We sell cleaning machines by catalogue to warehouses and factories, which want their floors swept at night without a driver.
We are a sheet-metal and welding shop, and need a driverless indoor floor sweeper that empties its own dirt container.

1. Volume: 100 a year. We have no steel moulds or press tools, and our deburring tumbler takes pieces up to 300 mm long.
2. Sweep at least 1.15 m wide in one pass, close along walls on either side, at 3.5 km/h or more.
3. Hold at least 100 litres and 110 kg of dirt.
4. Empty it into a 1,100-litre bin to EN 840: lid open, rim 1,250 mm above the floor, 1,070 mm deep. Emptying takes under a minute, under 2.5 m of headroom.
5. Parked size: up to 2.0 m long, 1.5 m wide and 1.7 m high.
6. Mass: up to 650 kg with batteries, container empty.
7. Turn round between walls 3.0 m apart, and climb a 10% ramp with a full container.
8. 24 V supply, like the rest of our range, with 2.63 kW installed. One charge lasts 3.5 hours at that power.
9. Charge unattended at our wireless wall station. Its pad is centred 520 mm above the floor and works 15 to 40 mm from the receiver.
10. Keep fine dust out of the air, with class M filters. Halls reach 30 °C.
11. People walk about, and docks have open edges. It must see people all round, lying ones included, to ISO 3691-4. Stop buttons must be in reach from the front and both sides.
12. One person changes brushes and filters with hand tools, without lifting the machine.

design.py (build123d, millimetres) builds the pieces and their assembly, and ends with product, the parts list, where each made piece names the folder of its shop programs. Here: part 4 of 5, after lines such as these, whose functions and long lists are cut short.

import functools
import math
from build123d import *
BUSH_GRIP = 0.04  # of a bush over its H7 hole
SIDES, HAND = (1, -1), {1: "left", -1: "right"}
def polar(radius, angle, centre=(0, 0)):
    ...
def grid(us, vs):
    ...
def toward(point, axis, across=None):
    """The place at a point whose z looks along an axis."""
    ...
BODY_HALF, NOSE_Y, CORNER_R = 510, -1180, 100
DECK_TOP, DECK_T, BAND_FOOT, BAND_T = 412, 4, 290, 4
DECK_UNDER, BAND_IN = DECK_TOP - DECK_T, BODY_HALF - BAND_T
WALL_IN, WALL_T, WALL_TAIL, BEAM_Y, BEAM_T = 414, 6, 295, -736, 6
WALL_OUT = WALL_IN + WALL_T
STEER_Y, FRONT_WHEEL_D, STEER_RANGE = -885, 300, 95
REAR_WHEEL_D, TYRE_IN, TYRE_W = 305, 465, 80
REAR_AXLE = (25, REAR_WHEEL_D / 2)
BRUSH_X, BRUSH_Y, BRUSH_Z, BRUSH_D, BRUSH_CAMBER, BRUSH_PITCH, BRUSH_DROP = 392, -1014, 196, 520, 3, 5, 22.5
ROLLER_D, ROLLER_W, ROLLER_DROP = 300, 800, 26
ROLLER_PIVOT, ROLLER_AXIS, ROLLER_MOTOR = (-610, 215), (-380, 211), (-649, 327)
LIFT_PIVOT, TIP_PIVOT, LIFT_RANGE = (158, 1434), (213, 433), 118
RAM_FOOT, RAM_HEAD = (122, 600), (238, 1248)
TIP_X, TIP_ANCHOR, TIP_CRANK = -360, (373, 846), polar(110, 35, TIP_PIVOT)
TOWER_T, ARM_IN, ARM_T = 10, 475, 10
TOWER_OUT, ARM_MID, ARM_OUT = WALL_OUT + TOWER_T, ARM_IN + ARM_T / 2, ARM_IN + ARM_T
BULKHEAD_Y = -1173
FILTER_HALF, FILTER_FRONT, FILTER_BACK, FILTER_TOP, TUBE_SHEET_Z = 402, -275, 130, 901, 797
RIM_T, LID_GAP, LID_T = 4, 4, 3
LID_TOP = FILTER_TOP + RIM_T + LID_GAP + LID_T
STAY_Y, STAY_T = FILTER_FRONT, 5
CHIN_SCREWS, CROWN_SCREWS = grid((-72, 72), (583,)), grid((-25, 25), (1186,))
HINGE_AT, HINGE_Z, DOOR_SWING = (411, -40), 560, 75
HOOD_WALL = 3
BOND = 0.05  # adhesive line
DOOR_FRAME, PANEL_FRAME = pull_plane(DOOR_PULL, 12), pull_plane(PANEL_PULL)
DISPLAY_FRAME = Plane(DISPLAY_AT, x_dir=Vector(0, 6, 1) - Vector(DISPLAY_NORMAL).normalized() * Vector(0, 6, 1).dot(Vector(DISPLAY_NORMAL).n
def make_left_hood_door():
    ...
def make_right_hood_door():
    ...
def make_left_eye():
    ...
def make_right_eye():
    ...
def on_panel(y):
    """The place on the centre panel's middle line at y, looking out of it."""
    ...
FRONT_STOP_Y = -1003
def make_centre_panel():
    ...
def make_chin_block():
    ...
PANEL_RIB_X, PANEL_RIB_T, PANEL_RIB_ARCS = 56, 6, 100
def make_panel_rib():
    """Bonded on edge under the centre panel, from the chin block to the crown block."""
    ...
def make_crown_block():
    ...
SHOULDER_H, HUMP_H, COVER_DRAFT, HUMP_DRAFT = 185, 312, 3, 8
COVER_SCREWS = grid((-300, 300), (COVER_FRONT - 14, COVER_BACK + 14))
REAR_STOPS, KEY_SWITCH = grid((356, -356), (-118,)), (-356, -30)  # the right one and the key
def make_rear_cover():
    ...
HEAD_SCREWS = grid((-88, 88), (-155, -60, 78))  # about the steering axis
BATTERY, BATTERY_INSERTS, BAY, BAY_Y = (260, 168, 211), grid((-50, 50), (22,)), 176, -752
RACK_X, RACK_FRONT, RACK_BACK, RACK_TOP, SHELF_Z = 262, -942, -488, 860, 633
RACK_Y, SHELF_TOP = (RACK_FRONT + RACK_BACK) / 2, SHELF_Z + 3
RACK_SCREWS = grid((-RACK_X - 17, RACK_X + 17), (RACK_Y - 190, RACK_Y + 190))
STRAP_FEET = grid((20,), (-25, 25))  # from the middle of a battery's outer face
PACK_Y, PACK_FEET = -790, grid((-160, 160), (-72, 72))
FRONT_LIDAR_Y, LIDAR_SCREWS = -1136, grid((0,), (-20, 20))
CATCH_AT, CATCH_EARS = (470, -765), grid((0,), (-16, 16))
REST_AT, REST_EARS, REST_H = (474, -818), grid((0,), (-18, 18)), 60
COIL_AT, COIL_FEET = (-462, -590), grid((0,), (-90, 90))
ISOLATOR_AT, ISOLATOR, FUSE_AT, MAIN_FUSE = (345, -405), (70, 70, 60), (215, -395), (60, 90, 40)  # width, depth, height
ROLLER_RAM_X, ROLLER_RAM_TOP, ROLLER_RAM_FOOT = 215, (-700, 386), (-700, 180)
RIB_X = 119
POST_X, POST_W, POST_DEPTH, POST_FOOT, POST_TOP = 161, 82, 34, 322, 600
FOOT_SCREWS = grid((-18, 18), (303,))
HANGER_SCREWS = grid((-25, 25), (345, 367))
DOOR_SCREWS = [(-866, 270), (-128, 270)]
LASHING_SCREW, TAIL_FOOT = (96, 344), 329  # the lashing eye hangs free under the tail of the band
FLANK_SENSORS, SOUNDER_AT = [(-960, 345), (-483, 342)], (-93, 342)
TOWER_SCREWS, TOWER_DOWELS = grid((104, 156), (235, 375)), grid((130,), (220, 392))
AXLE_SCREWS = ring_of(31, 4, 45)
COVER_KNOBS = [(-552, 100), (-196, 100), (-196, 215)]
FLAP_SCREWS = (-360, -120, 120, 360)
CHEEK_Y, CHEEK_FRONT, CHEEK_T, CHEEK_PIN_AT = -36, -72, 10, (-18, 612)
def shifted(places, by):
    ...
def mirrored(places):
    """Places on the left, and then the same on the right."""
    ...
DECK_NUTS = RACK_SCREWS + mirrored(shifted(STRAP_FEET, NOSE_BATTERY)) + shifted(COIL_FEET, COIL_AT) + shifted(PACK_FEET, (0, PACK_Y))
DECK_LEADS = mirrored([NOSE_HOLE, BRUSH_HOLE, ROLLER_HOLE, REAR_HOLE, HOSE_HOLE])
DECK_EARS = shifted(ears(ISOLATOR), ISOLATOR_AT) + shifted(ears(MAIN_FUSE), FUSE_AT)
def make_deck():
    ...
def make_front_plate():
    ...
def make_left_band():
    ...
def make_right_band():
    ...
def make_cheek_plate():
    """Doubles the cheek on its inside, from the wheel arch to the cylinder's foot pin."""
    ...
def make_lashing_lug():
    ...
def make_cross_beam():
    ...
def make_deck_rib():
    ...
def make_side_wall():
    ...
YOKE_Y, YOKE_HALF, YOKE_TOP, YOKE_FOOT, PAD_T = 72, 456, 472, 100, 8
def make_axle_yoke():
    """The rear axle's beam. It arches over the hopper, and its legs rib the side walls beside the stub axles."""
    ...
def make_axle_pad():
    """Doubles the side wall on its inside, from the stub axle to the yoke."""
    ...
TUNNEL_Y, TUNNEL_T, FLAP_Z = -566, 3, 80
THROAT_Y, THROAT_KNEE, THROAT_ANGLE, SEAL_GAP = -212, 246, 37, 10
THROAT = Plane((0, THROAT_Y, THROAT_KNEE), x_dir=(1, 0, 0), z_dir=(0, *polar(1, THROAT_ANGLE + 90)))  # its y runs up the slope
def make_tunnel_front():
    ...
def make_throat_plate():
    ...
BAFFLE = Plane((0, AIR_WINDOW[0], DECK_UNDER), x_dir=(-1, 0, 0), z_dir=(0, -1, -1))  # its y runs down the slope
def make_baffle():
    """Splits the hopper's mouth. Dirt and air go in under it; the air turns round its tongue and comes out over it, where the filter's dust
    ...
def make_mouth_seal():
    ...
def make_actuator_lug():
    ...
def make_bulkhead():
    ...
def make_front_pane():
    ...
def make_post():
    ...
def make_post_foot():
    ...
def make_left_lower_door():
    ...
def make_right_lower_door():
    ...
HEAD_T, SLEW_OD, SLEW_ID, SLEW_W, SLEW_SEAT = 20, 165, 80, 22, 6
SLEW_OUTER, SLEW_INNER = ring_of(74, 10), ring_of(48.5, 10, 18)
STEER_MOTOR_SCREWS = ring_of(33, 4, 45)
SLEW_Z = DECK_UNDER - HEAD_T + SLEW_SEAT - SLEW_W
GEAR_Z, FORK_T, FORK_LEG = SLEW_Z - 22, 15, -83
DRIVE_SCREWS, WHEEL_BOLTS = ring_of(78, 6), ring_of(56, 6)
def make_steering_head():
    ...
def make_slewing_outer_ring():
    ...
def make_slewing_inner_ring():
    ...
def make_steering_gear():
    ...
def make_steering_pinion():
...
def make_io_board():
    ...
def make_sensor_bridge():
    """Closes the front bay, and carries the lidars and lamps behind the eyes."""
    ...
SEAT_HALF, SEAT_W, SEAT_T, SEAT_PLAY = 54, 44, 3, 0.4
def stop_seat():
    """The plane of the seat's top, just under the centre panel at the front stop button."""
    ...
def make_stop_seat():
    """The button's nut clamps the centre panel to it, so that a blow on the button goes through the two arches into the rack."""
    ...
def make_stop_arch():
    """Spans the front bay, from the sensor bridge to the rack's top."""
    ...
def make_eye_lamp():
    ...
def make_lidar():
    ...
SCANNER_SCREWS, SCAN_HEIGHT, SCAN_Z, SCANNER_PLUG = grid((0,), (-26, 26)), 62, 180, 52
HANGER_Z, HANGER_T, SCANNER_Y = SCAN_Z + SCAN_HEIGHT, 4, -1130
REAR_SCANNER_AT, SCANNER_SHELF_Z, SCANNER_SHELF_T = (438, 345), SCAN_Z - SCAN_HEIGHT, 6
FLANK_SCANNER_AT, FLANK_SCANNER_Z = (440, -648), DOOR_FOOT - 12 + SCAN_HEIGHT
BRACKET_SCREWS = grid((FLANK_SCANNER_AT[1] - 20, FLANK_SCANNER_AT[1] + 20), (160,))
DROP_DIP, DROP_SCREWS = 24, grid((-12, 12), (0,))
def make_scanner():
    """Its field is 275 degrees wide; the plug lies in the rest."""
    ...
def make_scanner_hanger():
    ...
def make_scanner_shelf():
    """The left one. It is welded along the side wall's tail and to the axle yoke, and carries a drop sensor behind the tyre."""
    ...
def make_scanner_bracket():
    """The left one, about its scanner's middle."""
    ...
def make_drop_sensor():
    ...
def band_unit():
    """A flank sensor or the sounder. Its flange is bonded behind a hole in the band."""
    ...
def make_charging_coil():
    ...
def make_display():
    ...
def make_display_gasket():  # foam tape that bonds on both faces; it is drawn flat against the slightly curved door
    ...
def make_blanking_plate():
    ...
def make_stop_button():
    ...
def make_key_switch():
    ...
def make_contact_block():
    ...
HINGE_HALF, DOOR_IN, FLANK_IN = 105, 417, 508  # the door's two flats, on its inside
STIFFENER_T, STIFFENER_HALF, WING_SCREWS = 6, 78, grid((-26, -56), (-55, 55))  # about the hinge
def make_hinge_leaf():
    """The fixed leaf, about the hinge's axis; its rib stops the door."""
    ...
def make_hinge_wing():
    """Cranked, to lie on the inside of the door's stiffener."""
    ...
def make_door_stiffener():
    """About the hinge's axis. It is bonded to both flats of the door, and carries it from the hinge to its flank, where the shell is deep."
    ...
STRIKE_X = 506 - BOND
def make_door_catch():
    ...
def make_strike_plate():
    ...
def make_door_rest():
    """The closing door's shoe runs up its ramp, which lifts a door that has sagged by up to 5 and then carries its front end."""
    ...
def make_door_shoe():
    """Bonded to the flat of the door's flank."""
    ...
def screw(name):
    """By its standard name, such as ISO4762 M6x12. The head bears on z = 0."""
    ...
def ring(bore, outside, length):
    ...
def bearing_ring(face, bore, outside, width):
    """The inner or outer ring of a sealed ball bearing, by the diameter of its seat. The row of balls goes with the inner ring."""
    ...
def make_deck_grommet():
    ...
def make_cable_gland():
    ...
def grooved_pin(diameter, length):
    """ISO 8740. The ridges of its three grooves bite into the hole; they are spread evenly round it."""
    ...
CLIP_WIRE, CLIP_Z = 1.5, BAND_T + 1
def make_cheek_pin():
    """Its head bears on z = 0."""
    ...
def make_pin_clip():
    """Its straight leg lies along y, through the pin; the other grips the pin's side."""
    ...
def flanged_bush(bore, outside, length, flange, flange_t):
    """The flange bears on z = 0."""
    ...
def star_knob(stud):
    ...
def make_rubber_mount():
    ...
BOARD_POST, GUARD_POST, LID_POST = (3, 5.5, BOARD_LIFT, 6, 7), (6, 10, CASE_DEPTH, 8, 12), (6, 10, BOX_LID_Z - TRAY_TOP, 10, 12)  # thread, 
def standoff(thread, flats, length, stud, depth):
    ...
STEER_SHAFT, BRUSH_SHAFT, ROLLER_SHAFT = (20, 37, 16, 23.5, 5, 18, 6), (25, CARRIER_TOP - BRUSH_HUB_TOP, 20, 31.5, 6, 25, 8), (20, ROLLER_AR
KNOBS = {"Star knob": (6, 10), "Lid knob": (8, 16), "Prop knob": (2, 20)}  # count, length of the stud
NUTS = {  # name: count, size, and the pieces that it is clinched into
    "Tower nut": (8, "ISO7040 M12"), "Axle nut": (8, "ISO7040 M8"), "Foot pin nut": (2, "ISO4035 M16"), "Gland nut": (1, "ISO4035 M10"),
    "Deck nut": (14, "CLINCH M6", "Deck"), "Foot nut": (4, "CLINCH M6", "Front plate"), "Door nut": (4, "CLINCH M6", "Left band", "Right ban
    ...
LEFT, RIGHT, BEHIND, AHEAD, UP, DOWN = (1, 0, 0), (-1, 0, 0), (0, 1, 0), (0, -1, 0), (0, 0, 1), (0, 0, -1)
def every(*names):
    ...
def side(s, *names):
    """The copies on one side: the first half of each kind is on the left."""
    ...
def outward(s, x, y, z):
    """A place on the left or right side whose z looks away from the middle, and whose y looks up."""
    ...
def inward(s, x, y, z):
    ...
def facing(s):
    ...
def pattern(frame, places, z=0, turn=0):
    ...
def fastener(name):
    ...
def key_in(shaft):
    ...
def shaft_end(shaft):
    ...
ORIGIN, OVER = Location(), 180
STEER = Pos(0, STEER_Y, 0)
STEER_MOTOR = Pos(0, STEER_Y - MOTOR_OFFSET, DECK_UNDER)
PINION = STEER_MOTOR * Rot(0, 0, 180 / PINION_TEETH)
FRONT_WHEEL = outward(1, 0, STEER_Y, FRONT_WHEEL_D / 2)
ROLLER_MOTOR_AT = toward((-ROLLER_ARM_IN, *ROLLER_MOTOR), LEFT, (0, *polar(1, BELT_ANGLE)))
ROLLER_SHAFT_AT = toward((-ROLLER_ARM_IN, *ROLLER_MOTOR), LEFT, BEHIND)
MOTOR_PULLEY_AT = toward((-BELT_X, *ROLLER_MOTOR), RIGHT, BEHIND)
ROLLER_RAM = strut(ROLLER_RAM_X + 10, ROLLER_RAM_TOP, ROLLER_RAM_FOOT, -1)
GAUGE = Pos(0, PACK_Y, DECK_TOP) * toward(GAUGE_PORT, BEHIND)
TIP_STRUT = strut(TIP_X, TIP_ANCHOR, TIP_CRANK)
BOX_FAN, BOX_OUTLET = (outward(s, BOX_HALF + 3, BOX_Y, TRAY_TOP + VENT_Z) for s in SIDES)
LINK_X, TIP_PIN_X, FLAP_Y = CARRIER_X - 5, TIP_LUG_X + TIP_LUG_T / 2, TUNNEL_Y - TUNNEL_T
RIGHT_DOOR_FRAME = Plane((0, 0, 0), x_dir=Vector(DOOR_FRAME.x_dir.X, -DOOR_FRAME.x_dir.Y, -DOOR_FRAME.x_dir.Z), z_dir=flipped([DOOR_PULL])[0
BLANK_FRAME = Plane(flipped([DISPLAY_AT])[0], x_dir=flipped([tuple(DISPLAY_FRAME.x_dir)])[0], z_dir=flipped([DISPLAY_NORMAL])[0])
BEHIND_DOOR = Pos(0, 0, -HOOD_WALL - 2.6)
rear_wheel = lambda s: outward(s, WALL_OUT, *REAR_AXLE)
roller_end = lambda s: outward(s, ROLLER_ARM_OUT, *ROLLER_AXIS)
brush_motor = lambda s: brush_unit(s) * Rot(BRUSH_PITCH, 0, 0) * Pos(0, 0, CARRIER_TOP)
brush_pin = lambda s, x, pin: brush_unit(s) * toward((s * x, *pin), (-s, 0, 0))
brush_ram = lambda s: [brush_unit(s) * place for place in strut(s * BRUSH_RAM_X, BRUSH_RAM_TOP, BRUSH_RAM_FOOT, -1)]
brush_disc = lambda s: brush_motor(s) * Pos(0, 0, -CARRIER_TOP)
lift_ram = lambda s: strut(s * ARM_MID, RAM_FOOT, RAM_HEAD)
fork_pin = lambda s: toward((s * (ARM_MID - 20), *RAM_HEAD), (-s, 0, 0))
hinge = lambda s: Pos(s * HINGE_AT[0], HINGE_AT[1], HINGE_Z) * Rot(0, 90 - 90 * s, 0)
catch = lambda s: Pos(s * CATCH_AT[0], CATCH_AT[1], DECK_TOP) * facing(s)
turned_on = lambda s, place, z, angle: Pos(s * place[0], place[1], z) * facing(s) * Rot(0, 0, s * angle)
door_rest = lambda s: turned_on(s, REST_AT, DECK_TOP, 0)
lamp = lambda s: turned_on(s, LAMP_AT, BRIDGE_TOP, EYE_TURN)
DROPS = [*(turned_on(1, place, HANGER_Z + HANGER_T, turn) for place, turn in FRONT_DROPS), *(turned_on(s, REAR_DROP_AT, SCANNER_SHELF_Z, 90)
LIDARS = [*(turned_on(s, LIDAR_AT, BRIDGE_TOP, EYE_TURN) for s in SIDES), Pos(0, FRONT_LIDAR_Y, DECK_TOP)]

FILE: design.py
SCANNERS = [toward((0, SCANNER_Y, HANGER_Z), DOWN, AHEAD), *(toward((*p, SCANNER_SHELF_Z), UP, BEHIND) for p in mirrored([REAR_SCANNER_AT])),
            *(turned_on(s, FLANK_SCANNER_AT, FLANK_SCANNER_Z, 0) * Rot(OVER, 0, 0) for s in SIDES)]
SENSOR_SHEETS = (HANGER_T, SCANNER_SHELF_T, SCANNER_SHELF_T, HANGER_T, HANGER_T), (HANGER_T, HANGER_T, HANGER_T, SCANNER_SHELF_T, SCANNER_SHELF_T)  # that carry the scanners, and that carry the drop sensors
BATTERIES = [Pos(s * x, y, z) * facing(s) for s in SIDES for x, y, z in BATTERY_PLACES]
FLAPS = [Pos(0, FLAP_Y, FLAP_Z), Pos(0, THROAT_Y, FLAP_Z) * Rot(0, 0, 180)]


if __name__ == "__main__":
    switches = [PANEL_FRAME.location * on_panel(FRONT_STOP_Y), *pattern(ORIGIN, [*REAR_STOPS, KEY_SWITCH], LID_TOP + SHOULDER_H)]
    deck_rib, side_wall, brush_bracket, post, post_foot, lashing_lug = make_deck_rib(), make_side_wall(), make_brush_bracket(), make_post(), make_post_foot(), make_lashing_lug()
    stub_axle, rear_hub, rear_rim, rear_tyre = make_stub_axle(), make_rear_hub(), make_rear_rim(), make_rear_tyre()
    brush_link, brush_carrier, brush_guard, side_brush, actuator_body, actuator_rod = make_brush_link(), make_brush_carrier(), make_brush_guard(), make_side_brush(), make_actuator_body(), make_actuator_rod()
    bearing_housing, roller_cover, side_skirt, skirt_strip, flap, flap_strip = make_bearing_housing(), make_roller_cover(), make_side_skirt(), make_skirt_strip(), make_flap(), make_flap_strip()
    tower, tower_boss, lift_arm, cross_tube, pivot_pin, hopper_side = make_tower(), make_tower_boss(), make_lift_arm(), make_cross_tube(), make_pivot_pin(), make_hopper_side()
    cartridge, battery, battery_strap, scanner, deck_grommet = make_cartridge(), make_battery(), make_battery_strap(), make_scanner(), make_deck_grommet()
    knob = {name: star_knob(stud) for name, (_, stud) in KNOBS.items()}
    unit = lambda name: [Pos(*place, TRAY_TOP) * box_unit(UNITS[name][1]) for place in UNITS[name][0]]
    assembly = Compound(children=[
        Pos(0, 0, DECK_UNDER) * make_deck(),  # Deck-1
        *[p * fastener("Deck nut") for p in pattern(ORIGIN, DECK_NUTS, DECK_UNDER, OVER)],  # Deck nut
        Pos(0, NOSE_Y + BAND_T, 0) * make_front_plate(),  # Front plate-1
        ORIGIN * make_left_band(),  # Left band-1
        ORIGIN * make_right_band(),  # Right band-1
        *[Pos(s * (BAND_IN - CHEEK_T / 2), 0, 0) * make_cheek_plate() for s in SIDES],  # Cheek plate
        Pos(0, BEAM_Y + BEAM_T, 0) * make_cross_beam(),  # Cross beam-1
        *[Pos(s * RIB_X, 0, 0) * deck_rib for s in SIDES],  # Deck rib
        *[Pos(s * (WALL_IN + WALL_T / 2), 0, 0) * side_wall for s in SIDES],  # Side wall
        Pos(0, YOKE_Y, 0) * make_axle_yoke(),  # Axle yoke-1
        *[Pos(s * (WALL_IN - PAD_T / 2), 0, 0) * make_axle_pad() for s in SIDES],  # Axle pad
        ORIGIN * make_tunnel_front(),  # Tunnel front-1
        ORIGIN * make_throat_plate(),  # Throat plate-1
        BAFFLE.location * make_baffle(),  # Baffle-1
        Pos(ROLLER_RAM_X, *ROLLER_RAM_TOP) * make_actuator_lug(),  # Actuator lug-1
        *[brush_unit(s) * Pos(s * (CARRIER_X + CARRIER_T / 2), 0, 0) * brush_bracket for s in SIDES],  # Brush bracket
        ORIGIN * make_bulkhead(),  # Bulkhead-1
        *[Pos(s * POST_X, NOSE_Y, POST_FOOT) * post for s in SIDES],  # Post
        *[Pos(s * POST_X, NOSE_Y, 0) * post_foot for s in SIDES],  # Post foot
        *[toward((s * POST_X + x, NOSE_Y - 3, z), AHEAD) * fastener("Foot screw") for s in SIDES for x, z in FOOT_SCREWS],  # Foot screw
        *[toward((s * POST_X + x, NOSE_Y + BAND_T, z), BEHIND) * fastener("Foot nut") for s in SIDES for x, z in FOOT_SCREWS],  # Foot nut
        ORIGIN * make_filter_casing(),  # Filter casing-1
        Pos(0, FILTER_BACK, 0) * make_filter_back(),  # Filter back-1
        CHUTES[0].location * make_front_chute(),  # Front chute-1
        CHUTES[1].location * make_dust_chute(),  # Dust chute-1
        Pos(0, 0, TUBE_SHEET_Z) * make_tube_sheet(),  # Tube sheet-1
        Pos(0, 0, FILTER_TOP) * make_filter_rim(),  # Filter rim-1
        *[Pos(0, 0, SCANNER_SHELF_Z - SCANNER_SHELF_T / 2) * Rot(0, 90 - 90 * s, 0) * make_scanner_shelf() for s in SIDES],  # Scanner shelf
        *[outward(s, BODY_HALF, *LASHING_SCREW) * lashing_lug for s in SIDES],  # Lashing lug
        *[outward(s, BODY_HALF + 6, *LASHING_SCREW) * fastener("Lashing screw") for s in SIDES],  # Lashing screw
        outward(1, BAND_IN, *CHEEK_PIN_AT) * Rot(0, 0, 25) * make_cheek_pin(),  # Cheek pin-1
        outward(1, BAND_IN + CLIP_Z, *CHEEK_PIN_AT) * Rot(0, 0, 25) * make_pin_clip(),  # Pin clip-1
        ORIGIN * make_left_lower_door(),  # Left lower door-1
        ORIGIN * make_right_lower_door(),  # Right lower door-1
        *[outward(s, BODY_HALF + 2, *p) * fastener("Door screw") for s in SIDES for p in DOOR_SCREWS],  # Door screw
        *[inward(s, BAND_IN, *p) * fastener("Door nut") for s in SIDES for p in DOOR_SCREWS],  # Door nut
        Pos(0, BULKHEAD_Y + 2, 0) * make_front_pane(),  # Front pane-1
        THROAT.location * Pos(0, 0, -15) * make_mouth_seal(),  # Mouth seal-1

        STEER * Pos(0, 0, DECK_UNDER - HEAD_T) * make_steering_head(),  # Steering head-1
        *[p * fastener("Head screw") for p in pattern(STEER, HEAD_SCREWS, DECK_TOP)],  # Head screw
        STEER * Pos(0, 0, SLEW_Z) * make_slewing_outer_ring(),  # Slewing outer ring-1
        STEER * Pos(0, 0, SLEW_Z) * make_slewing_inner_ring(),  # Slewing inner ring-1
        *[p * fastener("Slewing screw") for p in pattern(STEER, SLEW_OUTER, SLEW_Z + 5.4, OVER)],  # Slewing screw
        STEER * Pos(0, 0, GEAR_Z) * make_steering_gear(),  # Steering gear-1
        STEER * make_fork(),  # Fork-1
        *[p * fastener("Fork screw") for p in pattern(STEER, SLEW_INNER, GEAR_Z - FORK_T, OVER)],  # Fork screw
        STEER_MOTOR * gear_motor(80, 80, 100, 50, 24, STEER_SHAFT[0], STEER_MOTOR_SCREWS),  # Steering motor-1
        PINION * keyed_shaft(*STEER_SHAFT),  # Steering motor shaft-1
        *[p * fastener("Steering motor screw") for p in pattern(STEER_MOTOR, STEER_MOTOR_SCREWS, -HEAD_T, OVER)],  # Steering motor screw
        PINION * key_in(STEER_SHAFT) * parallel_key(*STEER_SHAFT[4:6]),  # Pinion key-1
        PINION * Pos(0, 0, -STEER_SHAFT[1] - 24) * make_steering_pinion(),  # Steering pinion-1
        PINION * shaft_end(STEER_SHAFT) * fastener("Pinion washer"),  # Pinion washer-1
        PINION * shaft_end(STEER_SHAFT) * Pos(0, 0, 1.6) * fastener("Pinion screw"),  # Pinion screw-1
        FRONT_WHEEL * make_wheel_drive(),  # Wheel drive-1
        FRONT_WHEEL * make_wheel_drive_hub(),  # Wheel drive hub-1
        *[p * fastener("Drive screw") for p in pattern(FRONT_WHEEL, DRIVE_SCREWS, FORK_LEG - FORK_T, OVER)],  # Drive screw
        FRONT_WHEEL * make_front_rim(),  # Front rim-1
        FRONT_WHEEL * make_front_tyre(),  # Front tyre-1
        *[p * fastener("Front wheel bolt") for p in pattern(FRONT_WHEEL, WHEEL_BOLTS, 32)],  # Front wheel bolt
        *[rear_wheel(s) * stub_axle for s in SIDES],  # Stub axle
        *[p * fastener("Axle screw") for s in SIDES for p in pattern(rear_wheel(s), AXLE_SCREWS, 10)],  # Axle screw
        *[inward(s, WALL_IN - PAD_T, *p) * fastener("Axle nut") for s in SIDES for p in shifted(AXLE_SCREWS, REAR_AXLE)],  # Axle nut
        *[rear_wheel(s) * Pos(0, 0, z) * bearing_ring(25, 25, 52, 15) for s in SIDES for z in (HUB_FROM, HUB_TO - 15)],  # Wheel bearing inner ring
        *[rear_wheel(s) * Pos(0, 0, z) * bearing_ring(52, 25, 52, 15) for s in SIDES for z in (HUB_FROM, HUB_TO - 15)],  # Wheel bearing outer ring
        *[rear_wheel(s) * Pos(0, 0, HUB_FROM + 15) * ring(25.2, 32, HUB_TO - HUB_FROM - 30) for s in SIDES],  # Wheel spacer
        *[rear_wheel(s) * rear_hub for s in SIDES],  # Rear hub
        *[rear_wheel(s) * Pos(0, 0, HUB_TO) * fastener("Axle washer") for s in SIDES],  # Axle washer
        *[rear_wheel(s) * Pos(0, 0, HUB_TO + 2.5) * fastener("Axle bolt") for s in SIDES],  # Axle bolt
        *[rear_wheel(s) * rear_rim for s in SIDES],  # Rear rim
        *[outward(s, TYRE_IN + TYRE_W / 2, *REAR_AXLE) * rear_tyre for s in SIDES],  # Rear tyre
        *[p * fastener("Rear wheel bolt") for s in SIDES for p in pattern(rear_wheel(s), RIM_BOLTS, DISH + 4)],  # Rear wheel bolt

        *[brush_unit(s) * Pos(s * LINK_X, *p) * brush_link for s in SIDES for p in LINK_FRONT],  # Brush link
        *[brush_pin(s, CARRIER_X - 0.5, p) * ring(10.04, 12 + BUSH_GRIP, 9) for s in SIDES for pair in zip(LINK_FRONT, LINK_BACK) for p in pair],  # Link bush
        *[brush_pin(s, CARRIER_X, p) * fastener("Link front pin") for s in SIDES for p in LINK_FRONT],  # Link front pin
        *[brush_pin(s, CARRIER_X, p) * fastener("Link back pin") for s in SIDES for p in LINK_BACK],  # Link back pin
        *[brush_head(s) * brush_carrier for s in SIDES],  # Brush carrier
        *[brush_motor(s) * gear_motor(76, 70, 95, 40, CARRIER_T, BRUSH_SHAFT[0], BRUSH_MOTOR_SCREWS) for s in SIDES],  # Brush motor
        *[brush_motor(s) * keyed_shaft(*BRUSH_SHAFT) for s in SIDES],  # Brush motor shaft
        *[p * fastener("Brush motor screw") for s in SIDES for p in pattern(brush_motor(s), BRUSH_MOTOR_SCREWS, -CARRIER_T, OVER)],  # Brush motor screw
        *[brush_head(s) * brush_guard for s in SIDES],  # Brush guard
        *[p * fastener("Guard screw") for s in SIDES for p in pattern(brush_head(s), GUARD_POSTS, CARRIER_TOP + GUARD_WALL)],  # Guard screw
        *[brush_motor(s) * key_in(BRUSH_SHAFT) * parallel_key(*BRUSH_SHAFT[4:6]) for s in SIDES],  # Brush key
        *[brush_disc(s) * make_brush_hub() for s in SIDES],  # Brush hub
        *[brush_disc(s) * side_brush for s in SIDES],  # Side brush
        *[p * fastener("Disc washer") for s in SIDES for p in pattern(brush_disc(s), BRUSH_BOLTS, BRUSH_HUB_FOOT, OVER)],  # Disc washer
        *[p * fastener("Disc screw") for s in SIDES for p in pattern(brush_disc(s), BRUSH_BOLTS, BRUSH_HUB_FOOT - 1.6, OVER)],  # Disc screw
        *[brush_motor(s) * shaft_end(BRUSH_SHAFT) * fastener("Brush washer") for s in SIDES],  # Brush washer
        *[brush_motor(s) * shaft_end(BRUSH_SHAFT) * Pos(0, 0, 2) * fastener("Brush screw") for s in SIDES],  # Brush screw
        *[brush_ram(s)[0] * actuator_body for s in SIDES],  # Brush actuator
        *[brush_ram(s)[1] * Pos(0, 0, -FLOAT) * actuator_rod for s in SIDES],  # Brush actuator rod
        *[brush_pin(s, CARRIER_X, BRUSH_RAM_TOP) * ring(10.2, 16, 10) for s in SIDES],  # Actuator spacer
        *[brush_pin(s, CARRIER_X, BRUSH_RAM_TOP) * fastener("Brush actuator pin") for s in SIDES],  # Brush actuator pin
        *[brush_pin(s, LINK_X - LINK_T / 2, BRUSH_RAM_FOOT) * fastener("Brush rod pin") for s in SIDES],  # Brush rod pin

        *[outward(s, WALL_OUT, *ROLLER_PIVOT) * flanged_bush(CROSS_SHAFT_D, 28, 11.5, 35, 1.5) for s in SIDES],  # Shaft bush
        Pos(0, *ROLLER_PIVOT) * make_cross_shaft(),  # Cross shaft-1
        *[outward(s, WALL_OUT + 1.7, *ROLLER_PIVOT) * ring(25.2, 35, 8.3) for s in SIDES],  # Shaft spacer
        Pos(ROLLER_RAM_X - CRANK_T / 2, *ROLLER_PIVOT) * make_roller_crank(),  # Roller crank-1
        Pos(ROLLER_RAM_X - CRANK_T / 2, ROLLER_PIVOT[0], ROLLER_PIVOT[1] - 25) * grooved_pin(6, 50),  # Crank pin-1
        ROLLER_RAM[0] * actuator_body,  # Roller actuator-1
        ROLLER_RAM[1] * actuator_rod,  # Roller actuator rod-1
        *[outward(1, ROLLER_RAM_X, *p) * fastener("Roller actuator pin") for p in (ROLLER_RAM_TOP, ROLLER_RAM_FOOT)],  # Roller actuator pin
        Pos(ROLLER_ARM_IN + ROLLER_ARM_T / 2, 0, 0) * make_idler_arm(),  # Idler arm-1
        Pos(-ROLLER_ARM_IN - ROLLER_ARM_T / 2, 0, 0) * make_drive_arm(),  # Drive arm-1
        *[outward(s, ROLLER_ARM_OUT, *ROLLER_PIVOT) * fastener("Arm washer") for s in SIDES],  # Arm washer
        *[outward(s, ROLLER_ARM_OUT + 2.5, *ROLLER_PIVOT) * fastener("Arm screw") for s in SIDES],  # Arm screw
        *[roller_end(s) * bearing_housing for s in SIDES],  # Bearing housing
        *[p * fastener("Housing screw") for s in SIDES for p in pattern(roller_end(s), HOUSING_SCREWS, HOUSING_FLANGE)],  # Housing screw
        *[roller_end(s) * Pos(0, 0, z) * bearing_ring(20, 20, 47, 14) for s in SIDES for z in (-HOUSING_L, HOUSING_FLANGE - 14)],  # Roller bearing inner ring
        *[roller_end(s) * Pos(0, 0, z) * bearing_ring(47, 20, 47, 14) for s in SIDES for z in (-HOUSING_L, HOUSING_FLANGE - 14)],  # Roller bearing outer ring
        *[roller_end(s) * Pos(0, 0, 14 - HOUSING_L) * ring(20.2, 26, HOUSING_L + HOUSING_FLANGE - 28) for s in SIDES],  # Hub spacer
        roller_end(1) * make_idler_hub(),  # Idler hub-1
        roller_end(-1) * make_drive_hub(),  # Drive hub-1
        *[p * grooved_pin(8, 24) for s in SIDES for p in pattern(roller_end(s), DRIVE_PINS, HUB_FACE - 10)],  # Drive pin
        *[roller_end(s) * Pos(0, 0, end + 0.5) * fastener("Hub washer") for s, end in zip(SIDES, (IDLER_END, DRIVE_END))],  # Hub washer
        *[roller_end(s) * Pos(0, 0, end + 2.5) * fastener("Hub screw") for s, end in zip(SIDES, (IDLER_END, DRIVE_END))],  # Hub screw
        outward(1, 0, *ROLLER_AXIS) * make_roller(),  # Roller-1
        roller_end(-1) * Pos(6.5, 0, ROLLER_KEY_Z) * parallel_key(6, ROLLER_KEY_L),  # Pulley key-1
        roller_end(-1) * Pos(0, 0, PULLEY_MID) * make_roller_pulley(),  # Roller pulley-1
        ROLLER_MOTOR_AT * make_roller_motor(),  # Roller motor-1
        ROLLER_SHAFT_AT * keyed_shaft(*ROLLER_SHAFT),  # Roller motor shaft-1
        ROLLER_MOTOR_AT * Pos(0, 0, -ROLLER_ARM_T - 3) * make_clamp_plate(),  # Clamp plate-1
        *[p * fastener("Roller motor screw") for p in pattern(ROLLER_MOTOR_AT, ROLLER_MOTOR_SCREWS, -ROLLER_ARM_T - 3, OVER)],  # Roller motor screw
        ROLLER_SHAFT_AT * key_in(ROLLER_SHAFT) * parallel_key(*ROLLER_SHAFT[4:6]),  # Motor key-1
        MOTOR_PULLEY_AT * make_motor_pulley(),  # Motor pulley-1
        ROLLER_SHAFT_AT * shaft_end(ROLLER_SHAFT) * fastener("Pulley washer"),  # Pulley washer-1
        ROLLER_SHAFT_AT * shaft_end(ROLLER_SHAFT) * Pos(0, 0, 1.6) * fastener("Pulley screw"),  # Pulley screw-1
        toward((-BELT_X, *ROLLER_AXIS), LEFT, (0, *polar(1, BELT_ANGLE))) * make_belt(),  # Belt-1
        *[outward(-1, ROLLER_ARM_OUT, *p) * standoff(*GUARD_POST) for p in CASE_POSTS],  # Guard post
        Pos(-CASE_X, 0, 0) * make_belt_guard(),  # Belt guard-1
        Pos(-CASE_X, 0, 0) * make_belt_skid(),  # Belt skid-1
        *[outward(-1, CASE_X + CASE_T, *p) * fastener("Belt guard screw") for p in CASE_POSTS],  # Belt guard screw
        *[Pos(s * (WALL_OUT + COVER_T / 2), 0, 0) * roller_cover for s in SIDES],  # Roller cover
        *[outward(s, WALL_OUT + COVER_T, *p) * knob["Star knob"] for s in SIDES for p in COVER_KNOBS],  # Star knob
        *[Pos(s * (WALL_OUT + COVER_T + SKIRT_T / 2), 0, 0) * side_skirt for s in SIDES],  # Side skirt
        *[Pos(s * (WALL_OUT + COVER_T + SKIRT_T + 1), 0, 0) * skirt_strip for s in SIDES],  # Skirt strip
        *[outward(s, WALL_OUT + COVER_T + SKIRT_T + 2, y, SKIRT_Z) * fastener("Skirt screw") for s in SIDES for y in SKIRT_SCREWS],  # Skirt screw
        *[inward(s, WALL_OUT, y, SKIRT_Z) * fastener("Skirt nut") for s in SIDES for y in SKIRT_SCREWS],  # Skirt nut
        *[place * flap for place in FLAPS],  # Flap
        *[place * Pos(0, -SKIRT_T, 0) * flap_strip for place in FLAPS],  # Flap strip
        *[place * toward((x, -SKIRT_T - 2, 0), AHEAD) * fastener("Flap screw") for place in FLAPS for x in FLAP_SCREWS],  # Flap screw
        *[place * toward((x, TUNNEL_T, 0), BEHIND) * fastener("Flap nut") for place in FLAPS for x in FLAP_SCREWS],  # Flap nut

        *[Pos(s * (WALL_OUT + TOWER_T / 2), 0, 0) * tower for s in SIDES],  # Tower
        *[inward(s, WALL_IN, *p) * fastener("Tower screw") for s in SIDES for p in TOWER_SCREWS],  # Tower screw
        *[outward(s, TOWER_OUT, *p) * fastener("Tower nut") for s in SIDES for p in TOWER_SCREWS],  # Tower nut
        *[outward(s, WALL_IN, *p) * grooved_pin(8, WALL_T + TOWER_T) for s in SIDES for p in TOWER_DOWELS],  # Tower dowel
        TOP_BAR.location * make_top_bar(),  # Top bar-1
        *[p * fastener("Bar screw") for s in SIDES for p in pattern(TOP_BAR.location, grid((s * (WALL_OUT + TOWER_T / 2),), BAR_SCREWS), BAR_T)],  # Bar screw

        *[Pos(s * (WALL_OUT + TOWER_T / 2), STUD_Y, TOWER_TOP[1] + 22) * screw("ROD M5x30") for s in SIDES],  # Top stud
        Pos(0, *ROD_AT) * make_buffer_rod(),  # Buffer rod-1
        *[Pos(s * BUFFER_X, *ROD_AT) * make_buffer() for s in SIDES],  # Buffer
        *[outward(s, TOWER_OUT, *ROD_AT) * fastener("Rod screw") for s in SIDES],  # Rod screw
        *[Pos(s * (WALL_OUT - PROP_T / 2), *PROP_PIVOT) * make_service_prop() for s in SIDES],  # Service prop
        *[inward(s, WALL_OUT, *PROP_PIVOT) * fastener("Prop pin") for s in SIDES],  # Prop pin
        *[inward(s, WALL_OUT - PROP_T, *polar(*PROP_KNOB, PROP_PIVOT)) * knob["Prop knob"] for s in SIDES],  # Prop knob
        *[Pos(s * (TOWER_OUT + 3), 0, 0) * make_tower_strip() for s in SIDES],  # Tower strip
        *[outward(s, TOWER_OUT + 6, *p) * fastener("Strip screw") for s in SIDES for p in STRIP_SCREWS],  # Strip screw
        *[outward(s, TOWER_OUT, *LIFT_PIVOT) * tower_boss for s in SIDES],  # Tower boss
        *[Pos(s * (WALL_OUT - PIVOT_PLATE_T / 2), *LIFT_PIVOT) * make_pivot_plate() for s in SIDES],  # Pivot plate
        *[p * fastener("Boss screw") for s in SIDES for p in pattern(outward(s, TOWER_OUT, *LIFT_PIVOT), BOSS_SCREWS, 8)],  # Boss screw
        *[Pos(s * ARM_MID, 0, 0) * lift_arm for s in SIDES],  # Lift arm
        *[Pos(0, *middle) * Rot(slope, 0, 0) * cross_tube for middle, slope in CROSS_TUBES],  # Cross tube
        *[Pos(TIP_X + s * TIP_LUG_X, *TIP_ANCHOR) * make_anchor_lug() for s in SIDES],  # Anchor lug
        *[toward((s * ARM_IN, *p), (-s, 0, 0)) * flanged_bush(PIN_D, 23, 11.5, 30, 1.5) for s in SIDES for p in (LIFT_PIVOT, TIP_PIVOT)],  # Pivot bush
        *[outward(1, x, *p) * ring(20.2, 30, END_FLOAT) for p in (LIFT_PIVOT, TIP_PIVOT) for x in (BOSS_END, PIN_FACE - END_FLOAT)],  # Thrust ring
        *[outward(s, PIN_FACE, *p) * pivot_pin for s in SIDES for p in (LIFT_PIVOT, TIP_PIVOT)],  # Pivot pin
        *[outward(s, PIN_FACE + 4, *p) * fastener("Pivot screw") for s in SIDES for p in (LIFT_PIVOT, TIP_PIVOT)],  # Pivot screw
        *[lift_ram(s)[0] * ram_barrel(**LIFT_RAM) for s in SIDES],  # Lift cylinder
        *[lift_ram(s)[1] * ram_rod(**LIFT_RAM) for s in SIDES],  # Lift rod
        *[outward(s, TOWER_OUT, *RAM_FOOT) * fastener("Foot pin") for s in SIDES],  # Foot pin
        *[inward(s, WALL_OUT, *RAM_FOOT) * fastener("Foot pin nut") for s in SIDES],  # Foot pin nut
        *[outward(s, TOWER_OUT, *RAM_FOOT) * ring(20.2, 28, 37) for s in SIDES],  # Long foot spacer
        *[outward(s, BAND_IN - CHEEK_T - 3, *RAM_FOOT) * ring(20.2, 28, 3) for s in SIDES],  # Short foot spacer
        *[fork_pin(s) * make_fork_pin() for s in SIDES],  # Fork pin
        *[fork_pin(s) * Pos(0, 0, -FORK_PIN[1] - 2) * fastener("Fork pin washer") for s in SIDES],  # Fork pin washer
        *[fork_pin(s) * Pos(0, 0, -FORK_PIN[1] - 2) * Rot(OVER, 0, 0) * fastener("Fork pin screw") for s in SIDES],  # Fork pin screw
        ORIGIN * make_hopper_pan(),  # Hopper pan-1
        ORIGIN * make_hopper_roof(),  # Hopper roof-1
        *[Pos(s * (HOPPER_HALF + HOPPER_T / 2), 0, 0) * hopper_side for s in SIDES],  # Hopper side
        Pos(0, *TIP_PIVOT) * make_hopper_tube(),  # Hopper tube-1
        *[outward(s, HOPPER_TUBE_HALF, *TIP_PIVOT) * make_hopper_boss() for s in SIDES],  # Hopper boss
        *[Pos(TIP_X + s * TIP_LUG_X, 0, 0) * make_tip_crank() for s in SIDES],  # Tip crank
        TIP_STRUT[0] * ram_barrel(**TIP_RAM),  # Tip cylinder-1
        TIP_STRUT[1] * ram_rod(**TIP_RAM),  # Tip rod-1
        *[outward(1, TIP_X + TIP_PIN_X, *p) * make_tip_pin() for p in (TIP_ANCHOR, TIP_CRANK)],  # Tip pin
        *[outward(-1, TIP_PIN[1] - TIP_X - TIP_PIN_X, *p) * fastener("Tip pin washer") for p in (TIP_ANCHOR, TIP_CRANK)],  # Tip pin washer
        *[outward(-1, TIP_PIN[1] - TIP_X - TIP_PIN_X + 2, *p) * fastener("Tip pin screw") for p in (TIP_ANCHOR, TIP_CRANK)],  # Tip pin screw
        Pos(0, PACK_Y, DECK_TOP) * make_power_pack(),  # Power pack-1
        *[p * fastener("Pack screw") for p in pattern(Pos(0, PACK_Y, DECK_TOP), PACK_FEET, 4)],  # Pack screw
        GAUGE * make_pressure_sensor(),  # Pressure sensor-1

        *[p * deck_grommet for p in pattern(ORIGIN, DECK_LEADS, DECK_UNDER)],  # Deck grommet
        *[p * fastener("Frame nut") for p in pattern(ORIGIN, FRAME_MOUNTS, TUBE_SHEET_Z, OVER)],  # Frame nut
        *[p * make_shaker_mount() for p in pattern(ORIGIN, FRAME_MOUNTS, FRAME_Z - FRAME_GAP)],  # Shaker mount
        Pos(0, FILTER_Y, FRAME_Z - FRAME_GAP) * make_frame_gasket(),  # Frame gasket-1
        Pos(0, 0, FRAME_Z) * make_shaker_frame(),  # Shaker frame-1
        *[p * fastener("Frame screw") for p in pattern(ORIGIN, FRAME_MOUNTS, FRAME_Z + 3)],  # Frame screw
        *[p * cartridge for p in pattern(ORIGIN, CARTRIDGES, FRAME_Z + 3)],  # Cartridge
        Pos(0, FILTER_Y, FRAME_Z + 3) * make_shaker_motor(),  # Shaker motor-1
        *[p * fastener("Shaker screw") for p in pattern(Pos(0, FILTER_Y, FRAME_Z), SHAKER_FEET, 0, OVER)],  # Shaker screw
        toward((SHAKER_LEAD[0], FILTER_FRONT, SHAKER_LEAD[1]), AHEAD) * make_cable_gland(),  # Cable gland-1
        toward((SHAKER_LEAD[0], FILTER_FRONT + 2, SHAKER_LEAD[1]), BEHIND) * fastener("Gland nut"),  # Gland nut-1
        Pos(0, 0, FILTER_TOP + RIM_T) * make_lid_gasket(),  # Lid gasket-1
        *[p * ring(6.4, 10, LID_GAP) for p in pattern(ORIGIN, LID_KNOBS, FILTER_TOP + RIM_T)],  # Lid spacer
        Pos(0, 0, LID_TOP - LID_T) * make_filter_lid(),  # Filter lid-1
        *[p * knob["Lid knob"] for p in pattern(ORIGIN, LID_KNOBS, LID_TOP)],  # Lid knob
        Pos(*PLUG_AT, LID_TOP) * make_lid_plug(),  # Lid plug-1
        *[p * fastener("Plug screw") for p in pattern(Pos(*PLUG_AT, LID_TOP), PLUG_EARS, 3)],  # Plug screw
        *[p * fastener("Plug nut") for p in pattern(Pos(*PLUG_AT, LID_TOP), PLUG_EARS, -LID_T, OVER)],  # Plug nut
        *[p * fastener("Lid nut") for p in pattern(ORIGIN, LID_KNOBS, FILTER_TOP, OVER)],  # Lid nut
        Pos(*FAN_AT, LID_TOP) * make_fan_housing(),  # Fan housing-1
        Pos(*FAN_AT, LID_TOP) * make_fan_impeller(),  # Fan impeller-1
        *[p * fastener("Fan screw") for p in pattern(Pos(*FAN_AT, LID_TOP), FAN_FEET, 3)],  # Fan screw
        *[p * fastener("Fan nut") for p in pattern(Pos(*FAN_AT, LID_TOP), FAN_FEET, -LID_T, OVER)],  # Fan nut
        Pos(0, STAY_Y, 0) * make_hood_stay(),  # Hood stay-1
        *[toward((x, STAY_Y - STAY_T, z), AHEAD) * fastener("Stay screw") for x, z in STAY_SCREWS],  # Stay screw
        *[toward((x, FILTER_FRONT + 2, z), BEHIND) * fastener("Stay nut") for x, z in STAY_SCREWS],  # Stay nut

        *[Pos(0, RACK_Y, 0) * facing(s) * make_rack_wall() for s in SIDES],  # Rack wall
        *[Pos(0, y, 0) * make_rack_brace() for y in (RACK_FRONT + 1, RACK_BACK - 1)],  # Rack brace
        *[Pos(0, y, 0) * make_rack_divider() for y in DIVIDERS],  # Rack divider
        *[Pos(0, y, 0) * make_rack_spine() for y in BAYS[1:]],  # Rack spine
        Pos(0, 0, RACK_TOP) * make_rack_top(),  # Rack top-1
        Pos(0, 0, SHELF_Z) * make_battery_shelf(),  # Battery shelf-1
        *[p * fastener("Rack screw") for p in pattern(ORIGIN, RACK_SCREWS, DECK_TOP + 2)],  # Rack screw
        *[place * battery for place in BATTERIES],  # Battery
        *[place * battery_strap for place in BATTERIES],  # Battery strap
        *[place * toward((2, *p), LEFT) * fastener("Battery screw") for place in BATTERIES for p in BATTERY_INSERTS],  # Battery screw
        *[p * fastener("Strap foot screw") for place in BATTERIES for p in pattern(place, STRAP_FEET, 2)],  # Strap foot screw
        *[p * fastener("Strap nut") for p in pattern(ORIGIN, SHELF_NUTS, SHELF_Z, OVER)],  # Strap nut
        Pos(*ISOLATOR_AT, DECK_TOP) * make_isolator(),  # Isolator-1
        Pos(*FUSE_AT, DECK_TOP) * box_unit(MAIN_FUSE, ribbed=False),  # Main fuse-1
        *[p * fastener("Isolator screw") for p in pattern(ORIGIN, DECK_EARS, DECK_TOP + 3)],  # Isolator screw
        *[p * make_rubber_mount() for p in pattern(ORIGIN, MOUNTS, RACK_TOP)],  # Rubber mount
        *[p * fastener("Mount screw") for p in pattern(ORIGIN, MOUNTS, RACK_TOP - 3, OVER)],  # Mount screw
        Pos(0, 0, TRAY_Z) * make_electronics_tray(),  # Electronics tray-1
        *[Pos(s * (BOX_HALF + 1.5), BOX_Y, TRAY_TOP) * make_tray_end() for s in SIDES],  # Tray end
        Pos(0, BOX_FRONT, TRAY_Z) * entry_plate("Front entry plate"),  # Front entry plate-1
        Pos(0, BOX_BACK, TRAY_Z) * entry_plate("Left entry plate"),  # Left entry plate-1
        Pos(0, BOX_BACK, TRAY_Z) * entry_plate("Right entry plate"),  # Right entry plate-1
        *unit("Traction controller"),  # Traction controller
        *unit("Roller controller"),  # Roller controller
        *unit("Main contactor"),  # Main contactor
        *unit("Precharge unit"),  # Precharge unit
        *unit("Fuse block"),  # Fuse block
        *unit("Converter"),  # Converter
        *unit("Navigation computer"),  # Navigation computer
        *unit("Safety controller"),  # Safety controller
        *unit("Motor driver"),  # Motor driver
        *unit("Tilt sensor"),  # Tilt sensor
        *[p * fastener("Unit screw") for p in pattern(ORIGIN, UNIT_EARS, TRAY_TOP + 3)],  # Unit screw
        *[p * fastener("Unit nut") for p in pattern(ORIGIN, UNIT_EARS, TRAY_Z, OVER)],  # Unit nut
        *[p * standoff(*BOARD_POST) for p in pattern(Pos(*BOARD_AT, TRAY_TOP), BOARD_HOLES)],  # Standoff
        *[p * fastener("Board nut") for p in pattern(Pos(*BOARD_AT, TRAY_Z), BOARD_HOLES, 0, OVER)],  # Board nut
        Pos(*BOARD_AT, TRAY_TOP + BOARD_LIFT) * make_io_board(),  # IO board-1
        *[p * fastener("Board screw") for p in pattern(Pos(*BOARD_AT, TRAY_TOP), BOARD_HOLES, BOARD_LIFT + 1.6)],  # Board screw
        *[p * standoff(*LID_POST) for p in pattern(ORIGIN, MOUNTS, TRAY_TOP)],  # Cover post
        Pos(0, 0, BOX_LID_Z) * make_electronics_cover(),  # Electronics cover-1
        Pos(0, 0, BOX_LID_Z) * make_cover_gasket(),  # Cover gasket-1
        *[p * fastener("Tray screw") for p in pattern(ORIGIN, MOUNTS, BOX_LID_Z + BOX_LID_T)],  # Tray screw
        BOX_OUTLET * make_vent_mat(),  # Vent mat-1
        BOX_FAN * make_box_fan(),  # Box fan-1
        *[p * fastener("Box fan screw") for p in pattern(BOX_FAN, BOX_FAN_SCREWS, BOX_FAN_T)],  # Box fan screw
        *[p * fastener("Box fan nut") for p in pattern(BOX_FAN, BOX_FAN_SCREWS, -3, OVER)],  # Box fan nut
        ORIGIN * make_sensor_bridge(),  # Sensor bridge-1
        *[Pos(s * (SEAT_HALF - 1.5 * SEAT_T), 0, 0) * make_stop_arch() for s in SIDES],  # Stop arch
        stop_seat().location * make_stop_seat(),  # Stop seat-1
        *[place * make_lidar() for place in LIDARS],  # Lidar
        *[p * fastener("Lidar screw") for place, sheet in zip(LIDARS, (3, 3, DECK_T)) for p in pattern(place, LIDAR_SCREWS, -sheet, OVER)],  # Lidar screw
        *[lamp(s) * make_eye_lamp() for s in SIDES],  # Eye lamp
        *[p * fastener("Lamp screw") for s in SIDES for p in pattern(lamp(s), LAMP_SCREWS, -3, OVER)],  # Lamp screw
        ORIGIN * make_scanner_hanger(),  # Scanner hanger-1
        *[toward((x, NOSE_Y, z), AHEAD) * fastener("Hanger screw") for x, z in HANGER_SCREWS],  # Hanger screw
        SCANNERS[0] * scanner,  # Front scanner-1
        *[place * scanner for place in SCANNERS[1:3]],  # Rear scanner
        *[place * scanner for place in SCANNERS[3:]],  # Flank scanner
        *[turned_on(s, FLANK_SCANNER_AT, 0, 0) * make_scanner_bracket() for s in SIDES],  # Scanner bracket
        *[outward(s, WALL_OUT + HANGER_T, *p) * fastener("Bracket screw") for s in SIDES for p in BRACKET_SCREWS],  # Bracket screw
        *[p * fastener("Scanner screw") for place, sheet in zip(SCANNERS, SENSOR_SHEETS[0]) for p in pattern(place, SCANNER_SCREWS, -sheet, OVER)],  # Scanner screw
        *[place * make_drop_sensor() for place in DROPS],  # Drop sensor
        *[p * fastener("Drop sensor screw") for place, sheet in zip(DROPS, SENSOR_SHEETS[1]) for p in pattern(place, DROP_SCREWS, -sheet, OVER)],  # Drop sensor screw
        *[outward(s, BAND_IN, *p) * band_unit() for s in SIDES for p in FLANK_SENSORS],  # Flank sensor
        outward(1, BAND_IN, *SOUNDER_AT) * band_unit(),  # Sounder-1
        Pos(*COIL_AT, DECK_TOP) * make_charging_coil(),  # Charging coil-1
        *[p * fastener("Coil screw") for p in pattern(Pos(*COIL_AT, DECK_TOP), COIL_FEET, 5)],  # Coil screw

        Pos(0, 0, LID_TOP) * make_rear_cover(),  # Rear cover-1
        *[p * fastener("Cover screw") for p in pattern(ORIGIN, COVER_SCREWS, LID_TOP + HOOD_WALL)],  # Cover screw
        *[p * fastener("Cover nut") for p in pattern(ORIGIN, COVER_SCREWS, LID_TOP - LID_T, OVER)],  # Cover nut
        PANEL_FRAME.location * make_centre_panel(),  # Centre panel-1
        ORIGIN * make_chin_block(),  # Chin block-1
        ORIGIN * make_crown_block(),  # Crown block-1
        *[Pos(s * (PANEL_RIB_X + PANEL_RIB_T / 2), 0, 0) * make_panel_rib() for s in SIDES],  # Panel rib
        *[toward((x, BULKHEAD_Y + 2, z), BEHIND) * fastener("Chin screw") for x, z in CHIN_SCREWS],  # Chin screw
        *[toward((x, STAY_Y - STAY_T, z), AHEAD) * fastener("Crown screw") for x, z in CROWN_SCREWS],  # Crown screw
        *[place * make_stop_button() for place in switches[:3]],  # Stop button
        switches[3] * make_key_switch(),  # Key switch-1
        *[place * Pos(0, 0, -HOOD_WALL - under) * make_contact_block() for place, under in zip(switches, (SEAT_PLAY + SEAT_T, 0, 0, 0))],  # Contact block
        DOOR_FRAME.location * make_left_hood_door(),  # Left hood door-1
        RIGHT_DOOR_FRAME.location * make_right_hood_door(),  # Right hood door-1
        DOOR_FRAME.location * make_left_eye(),  # Left eye-1
        RIGHT_DOOR_FRAME.location * make_right_eye(),  # Right eye-1
        *[frame.location * BEHIND_DOOR * make_display_gasket() for frame in (DISPLAY_FRAME, BLANK_FRAME)],  # Display gasket
        DISPLAY_FRAME.location * BEHIND_DOOR * make_display(),  # Display-1
        BLANK_FRAME.location * BEHIND_DOOR * make_blanking_plate(),  # Blanking plate-1
        *[hinge(s) * make_hinge_leaf() for s in SIDES],  # Hinge leaf
        *[hinge(s) * make_hinge_wing() for s in SIDES],  # Hinge wing
        *[inward(s, FILTER_HALF - 2, y, HINGE_Z + z) * fastener("Hinge nut") for s in SIDES for y, z in HINGE_SCREWS],  # Hinge nut
        *[outward(s, FILTER_HALF + 3, y, HINGE_Z + z) * fastener("Hinge washer") for s in SIDES for y, z in HINGE_SCREWS],  # Hinge washer
        *[outward(s, FILTER_HALF + 4.6, y, HINGE_Z + z) * fastener("Hinge screw") for s in SIDES for y, z in HINGE_SCREWS],  # Hinge screw
        *[hinge(s) * make_door_stiffener() for s in SIDES],  # Door stiffener
        *[inward(s, DOOR_IN - BOND - STIFFENER_T - 3, HINGE_AT[1] + y, HINGE_Z + z) * fastener("Wing screw") for s in SIDES for y, z in WING_SCREWS],  # Wing screw
        *[inward(s, FILTER_HALF - 2, *p) * fastener("Casing nut") for s in SIDES for p in CASING_SCREWS],  # Casing nut
        *[outward(s, FILTER_HALF, *p) * fastener("Casing screw") for s in SIDES for p in CASING_SCREWS],  # Casing screw
        *[catch(s) * make_door_catch() for s in SIDES],  # Door catch
        *[catch(s) * Pos(STRIKE_X - CATCH_AT[0], 0, 0) * make_strike_plate() for s in SIDES],  # Strike plate
        *[p * fastener("Catch screw") for s in SIDES for p in pattern(catch(s), CATCH_EARS, 4)],  # Catch screw
        *[door_rest(s) * make_door_rest() for s in SIDES],  # Door rest
        *[p * fastener("Rest screw") for s in SIDES for p in pattern(door_rest(s), REST_EARS, 4)],  # Rest screw
        *[door_rest(s) * make_door_shoe() for s in SIDES],  # Door shoe
    ])

    listed = lambda v: [round(c, 4) for c in v]
    point = lambda place: listed(place.position)
    way = lambda place, local=UP: listed((place * Pos(*local)).position - place.position)
    turn = lambda name, on, moves, at, axis=LEFT, **more: {"name": name, "type": "hinge", "on": on, "moves": moves, "at": list(at), "axis": list(axis), **more}
    push = lambda name, on, moves, place, **more: {"name": name, "type": "slide", "on": on, "moves": moves, "at": point(place), "axis": way(place), **more}
    pin = lambda first, second, at, axis=LEFT: {"between": [first, second], "at": list(at), "axis": list(axis)}
    pairs = lambda how, first, second: [[a, b, how] for a, b in zip(first * (len(second) // len(first)) if len(first) == 1 else first, second * len(first) if len(second) == 1 else second)]
    put = lambda copies, come=None, travel=60: {"put": every(copies) if isinstance(copies, str) else copies, **({"from": list(come), "travel": travel} if come else {})}
    led = lambda copies, *moves: {"put": copies, "path": [list(m) for m in moves]}
    group = lambda name, *steps: {"group": name, "steps": list(steps)}
    back = lambda v: [-c for c in v]

    bodies = {
        "chassis": ["Deck-1"],
        "fork": every("Slewing inner ring", "Steering gear", "Fork", "Fork screw", "Wheel drive", "Drive screw"),
        "pinion": every("Steering motor shaft", "Pinion key", "Steering pinion", "Pinion washer", "Pinion screw"),
        "front wheel": every("Wheel drive hub", "Front rim", "Front tyre", "Front wheel bolt"),
        "roller arms": every("Cross shaft", "Shaft spacer", "Roller crank", "Crank pin", "Idler arm", "Drive arm", "Arm washer", "Arm screw", "Bearing housing", "Housing screw",
                             "Roller bearing outer ring", "Roller motor", "Clamp plate", "Roller motor screw", "Belt", "Guard post", "Belt guard", "Belt skid", "Belt guard screw") + ["Roller actuator pin-2"],
        "roller": every("Roller", "Idler hub", "Drive hub", "Drive pin", "Roller bearing inner ring", "Hub spacer", "Hub washer", "Hub screw", "Pulley key", "Roller pulley"),
        "roller rotor": every("Roller motor shaft", "Motor key", "Motor pulley", "Pulley washer", "Pulley screw"),
        "roller actuator": ["Roller actuator-1"], "roller actuator rod": ["Roller actuator rod-1"],
        "lift arms": every("Lift arm", "Cross tube", "Anchor lug", "Pivot bush") + ["Tip pin-1", "Tip pin washer-1", "Tip pin screw-1"],
        "hopper": every("Hopper pan", "Hopper roof", "Hopper side", "Hopper tube", "Hopper boss", "Tip crank") + every("Pivot pin", "Pivot screw")[1::2] + every("Thrust ring")[2:]
                  + ["Tip pin-2", "Tip pin washer-2", "Tip pin screw-2"],
        "tip cylinder": ["Tip cylinder-1"], "tip rod": ["Tip rod-1"], "impeller": ["Fan impeller-1"],
    }
    joints = [
        turn("steering", "chassis", "fork", (0, STEER_Y, SLEW_Z), UP, range=[-STEER_RANGE, STEER_RANGE]),
        turn("steering pinion", "chassis", "pinion", point(STEER_MOTOR), UP),
        turn("traction", "fork", "front wheel", point(FRONT_WHEEL)),
        turn("roller lift", "chassis", "roller arms", (0, *ROLLER_PIVOT), range=[-ROLLER_DROP, 0]),
        turn("roller spin", "roller arms", "roller", (0, *ROLLER_AXIS)),
        turn("roller motor", "roller arms", "roller rotor", point(ROLLER_MOTOR_AT)),
        turn("roller actuator pivot", "chassis", "roller actuator", point(ROLLER_RAM[0])),
        push("roller actuator stroke", "roller actuator", "roller actuator rod", ROLLER_RAM[1]),
        turn("hopper lift", "chassis", "lift arms", (0, *LIFT_PIVOT), range=[0, LIFT_RANGE]),
        turn("hopper tip", "lift arms", "hopper", (0, *TIP_PIVOT), range=[-LIFT_RANGE, 0], after={"hopper lift": LIFT_RANGE}),
        turn("tip cylinder pivot", "lift arms", "tip cylinder", point(TIP_STRUT[0])),
        push("tip cylinder stroke", "tip cylinder", "tip rod", TIP_STRUT[1]),
        turn("fan", "chassis", "impeller", (*FAN_AT, LID_TOP), UP),
    ]
    # The weight of the roller, and of each side brush, keeps its pin at the end of the slot in the actuator's eye
    loops = [pin("roller actuator rod", "roller arms", point(ROLLER_RAM[1])), pin("tip rod", "hopper", point(TIP_STRUT[1]))]
    # Only the wheel drive has a brake as such: the actuators hold by their self-locking screws, the cylinders by their load-holding valves
    # Both lift cylinders share the oil and the load; "by" names the left one, and the rating is that of the pair at its shortest lever
    # The self-levelling valve gives the tip cylinder its share of the oil that leaves the lift cylinders, so the hopper rises and sinks upright; it is tipped only at the top.
    # Before the arms sink their last degrees the tip cylinder is run against its bottom, which clears whatever the valve has strayed
    drives = [
        {"joint": "steering", "by": ["Steering motor-1", "Steering motor shaft-1"], "rated": 80, "peak": 160, "speed": 90},
        {"joint": "traction", "by": ["Wheel drive-1", "Wheel drive hub-1"], "rated": 105, "peak": 260, "speed": 425, "brake": True},
        {"joint": "roller spin", "by": ["Roller motor-1", "Roller motor shaft-1"], "rated": 17, "peak": 34, "speed": 2400},
        {"joint": "roller lift", "by": ["Roller actuator-1", "Roller actuator rod-1"], "rated": 90, "peak": 90, "speed": 9, "brake": True},
        {"joint": "hopper lift", "by": ["Lift cylinder-1", "Lift rod-1"], "rated": 2250, "peak": 2700, "speed": 7, "brake": True},
        {"joint": "hopper tip", "by": ["Tip cylinder-1", "Tip rod-1"], "rated": 445, "peak": 535, "speed": 25, "brake": True},
        {"joint": "fan", "by": ["Fan housing-1", "Fan impeller-1"], "rated": 0.6, "peak": 1.2, "speed": 21000},
    ]
    stops = [{"joint": "hopper lift", "at": 0, "between": ["Lift cylinder-1", "Lift rod-1"]}, {"joint": "hopper tip", "at": 0, "between": ["Tip cylinder-1", "Tip rod-1"]}]

    for s, hand in HAND.items():
        links, bushes, across = side(s, "Brush link"), side(s, "Link bush"), way(brush_unit(s), LEFT)
        link_pin = lambda p: point(brush_unit(s) * Pos(s * LINK_X, *p))
        bodies |= {
            f"{hand} rear wheel": side(s, "Wheel bearing outer ring", "Rear hub", "Rear rim", "Rear tyre", "Rear wheel bolt"),
            f"{hand} lower link": links[:1] + bushes[:2], f"{hand} upper link": links[1:] + bushes[2:] + side(s, "Brush rod pin"),
            f"{hand} carrier": side(s, "Brush carrier", "Link front pin", "Brush motor", "Brush motor screw", "Brush guard", "Guard screw"),
            f"{hand} brush": side(s, "Brush motor shaft", "Brush key", "Brush hub", "Brush washer", "Brush screw", "Side brush", "Disc washer", "Disc screw"),
            f"{hand} actuator": side(s, "Brush actuator"), f"{hand} actuator rod": side(s, "Brush actuator rod"),
            f"{hand} cylinder": side(s, "Lift cylinder"), f"{hand} rod": side(s, "Lift rod", "Fork pin", "Fork pin washer", "Fork pin screw"),
            f"{hand} door": every(f"{hand.title()} hood door", f"{hand.title()} eye", "Display" if s > 0 else "Blanking plate") + side(s, "Hinge wing", "Door stiffener", "Wing screw", "Strike plate", "Door shoe", "Display gasket"),
            f"{hand} prop": side(s, "Service prop"),
        }
        joints += [
            turn(f"{hand} rear wheel", "chassis", f"{hand} rear wheel", point(rear_wheel(s))),
            turn(f"{hand} brush lift", "chassis", f"{hand} upper link", link_pin(LINK_BACK[1]), across, range=[0, BRUSH_DROP]),
            turn(f"{hand} lower link", "chassis", f"{hand} lower link", link_pin(LINK_BACK[0]), across),
            turn(f"{hand} carrier pivot", f"{hand} upper link", f"{hand} carrier", link_pin(LINK_FRONT[1]), across),
            turn(f"{hand} brush spin", f"{hand} carrier", f"{hand} brush", point(brush_motor(s)), way(brush_motor(s))),
            turn(f"{hand} actuator pivot", "chassis", f"{hand} actuator", point(brush_ram(s)[0]), across),
            push(f"{hand} actuator stroke", f"{hand} actuator", f"{hand} actuator rod", brush_ram(s)[1]),
            turn(f"{hand} cylinder pivot", "chassis", f"{hand} cylinder", point(lift_ram(s)[0])),
            push(f"{hand} cylinder stroke", f"{hand} cylinder", f"{hand} rod", lift_ram(s)[1]),
            turn(f"{hand} door", "chassis", f"{hand} door", point(hinge(s)), (0, 0, s), range=[0, DOOR_SWING], holds_by=side(s, "Door catch", "Strike plate")),
            turn(f"{hand} prop", "chassis", f"{hand} prop", (s * WALL_OUT, *PROP_PIVOT), range=[0, PROP_SWING], after={"hopper lift": LIFT_RANGE}, holds_by=side(s, "Prop knob", "Service prop")),
        ]
        loops += [pin(f"{hand} lower link", f"{hand} carrier", link_pin(LINK_FRONT[0]), across), pin(f"{hand} actuator rod", f"{hand} upper link", point(brush_ram(s)[1]), across),
                  pin(f"{hand} rod", "lift arms", point(lift_ram(s)[1]))]
        drives += [{"joint": f"{hand} brush spin", "by": side(s, "Brush motor", "Brush motor shaft"), "rated": 13, "peak": 26, "speed": 560},
                   {"joint": f"{hand} brush lift", "by": side(s, "Brush actuator", "Brush actuator rod"), "rated": 120, "peak": 120, "speed": 7, "brake": True}]
        stops += [{"joint": f"{hand} door", "at": 0, "between": side(s, "Door catch", "Strike plate")}, {"joint": f"{hand} door", "at": DOOR_SWING, "between": side(s, "Hinge leaf", "Hinge wing")},
                  *({"joint": f"{hand} prop", "at": end, "between": side(s, "Prop knob", "Service prop")} for end in (0, PROP_SWING))]

    clinched = {"Tray end-1": every("Box fan nut")}
    for name, (count, _, *hosts) in NUTS.items():
        for k, copy in enumerate(every(name) if hosts else []):
            clinched.setdefault(every(*hosts)[k * len(every(*hosts)) // count], []).append(copy)
    joins = [
        *pairs("weld", ["Deck-1"], every("Front plate", "Left band", "Right band", "Cross beam", "Deck rib", "Side wall", "Actuator lug", "Bulkhead", "Filter casing", "Cheek plate", "Axle yoke")),
        *[join for s in SIDES for join in pairs("weld", side(s, "Side wall"), side(s, "Axle pad", "Scanner shelf") + every("Axle yoke", "Baffle"))], *pairs("weld", ["Axle yoke-1"], every("Scanner shelf")),
        *pairs("weld", every("Left band", "Right band"), every("Cheek plate")),
        *pairs("weld", ["Front plate-1"], every("Left band", "Right band", "Deck rib", "Post")),
        *pairs("weld", ["Cross beam-1"], every("Left band", "Right band", "Deck rib", "Side wall", "Brush bracket")),
        *pairs("weld", ["Tunnel front-1"], every("Side wall")), *pairs("weld", ["Throat plate-1"], every("Side wall")),
        *pairs("weld", ["Filter casing-1"], every("Filter back", "Tube sheet", "Filter rim", "Front chute", "Dust chute")), *pairs("weld", ["Filter back-1"], every("Tube sheet", "Filter rim")),
        *[[arm, tube, "weld"] for arm in every("Lift arm") for tube in every("Cross tube")], *pairs("weld", ["Cross tube-2"], every("Anchor lug")),
        *[[plate, other, "weld"] for plate in every("Hopper side") for other in every("Hopper pan", "Hopper roof", "Hopper tube")], ["Hopper pan-1", "Hopper roof-1", "weld"],
        *pairs("weld", ["Hopper tube-1"], every("Hopper boss", "Tip crank")), *pairs("weld", ["Hopper roof-1"], every("Tip crank")),
        *pairs("weld", ["Battery shelf-1"], every("Rack wall", "Rack brace", "Rack divider", "Rack spine", "Sensor bridge")), *pairs("weld", ["Rack top-1"], every("Rack divider", "Rack spine")),
        *[[arch, other, "weld"] for arch in every("Stop arch") for other in every("Rack top", "Sensor bridge", "Stop seat")],
        *[[wall, brace, "weld"] for wall in every("Rack wall") for brace in every("Rack brace")],
        *pairs("glue", ["Left band-1"], side(1, "Flank sensor") + ["Sounder-1"]), *pairs("glue", ["Right band-1"], side(-1, "Flank sensor")), ["Tray end-2", "Vent mat-1", "glue"],
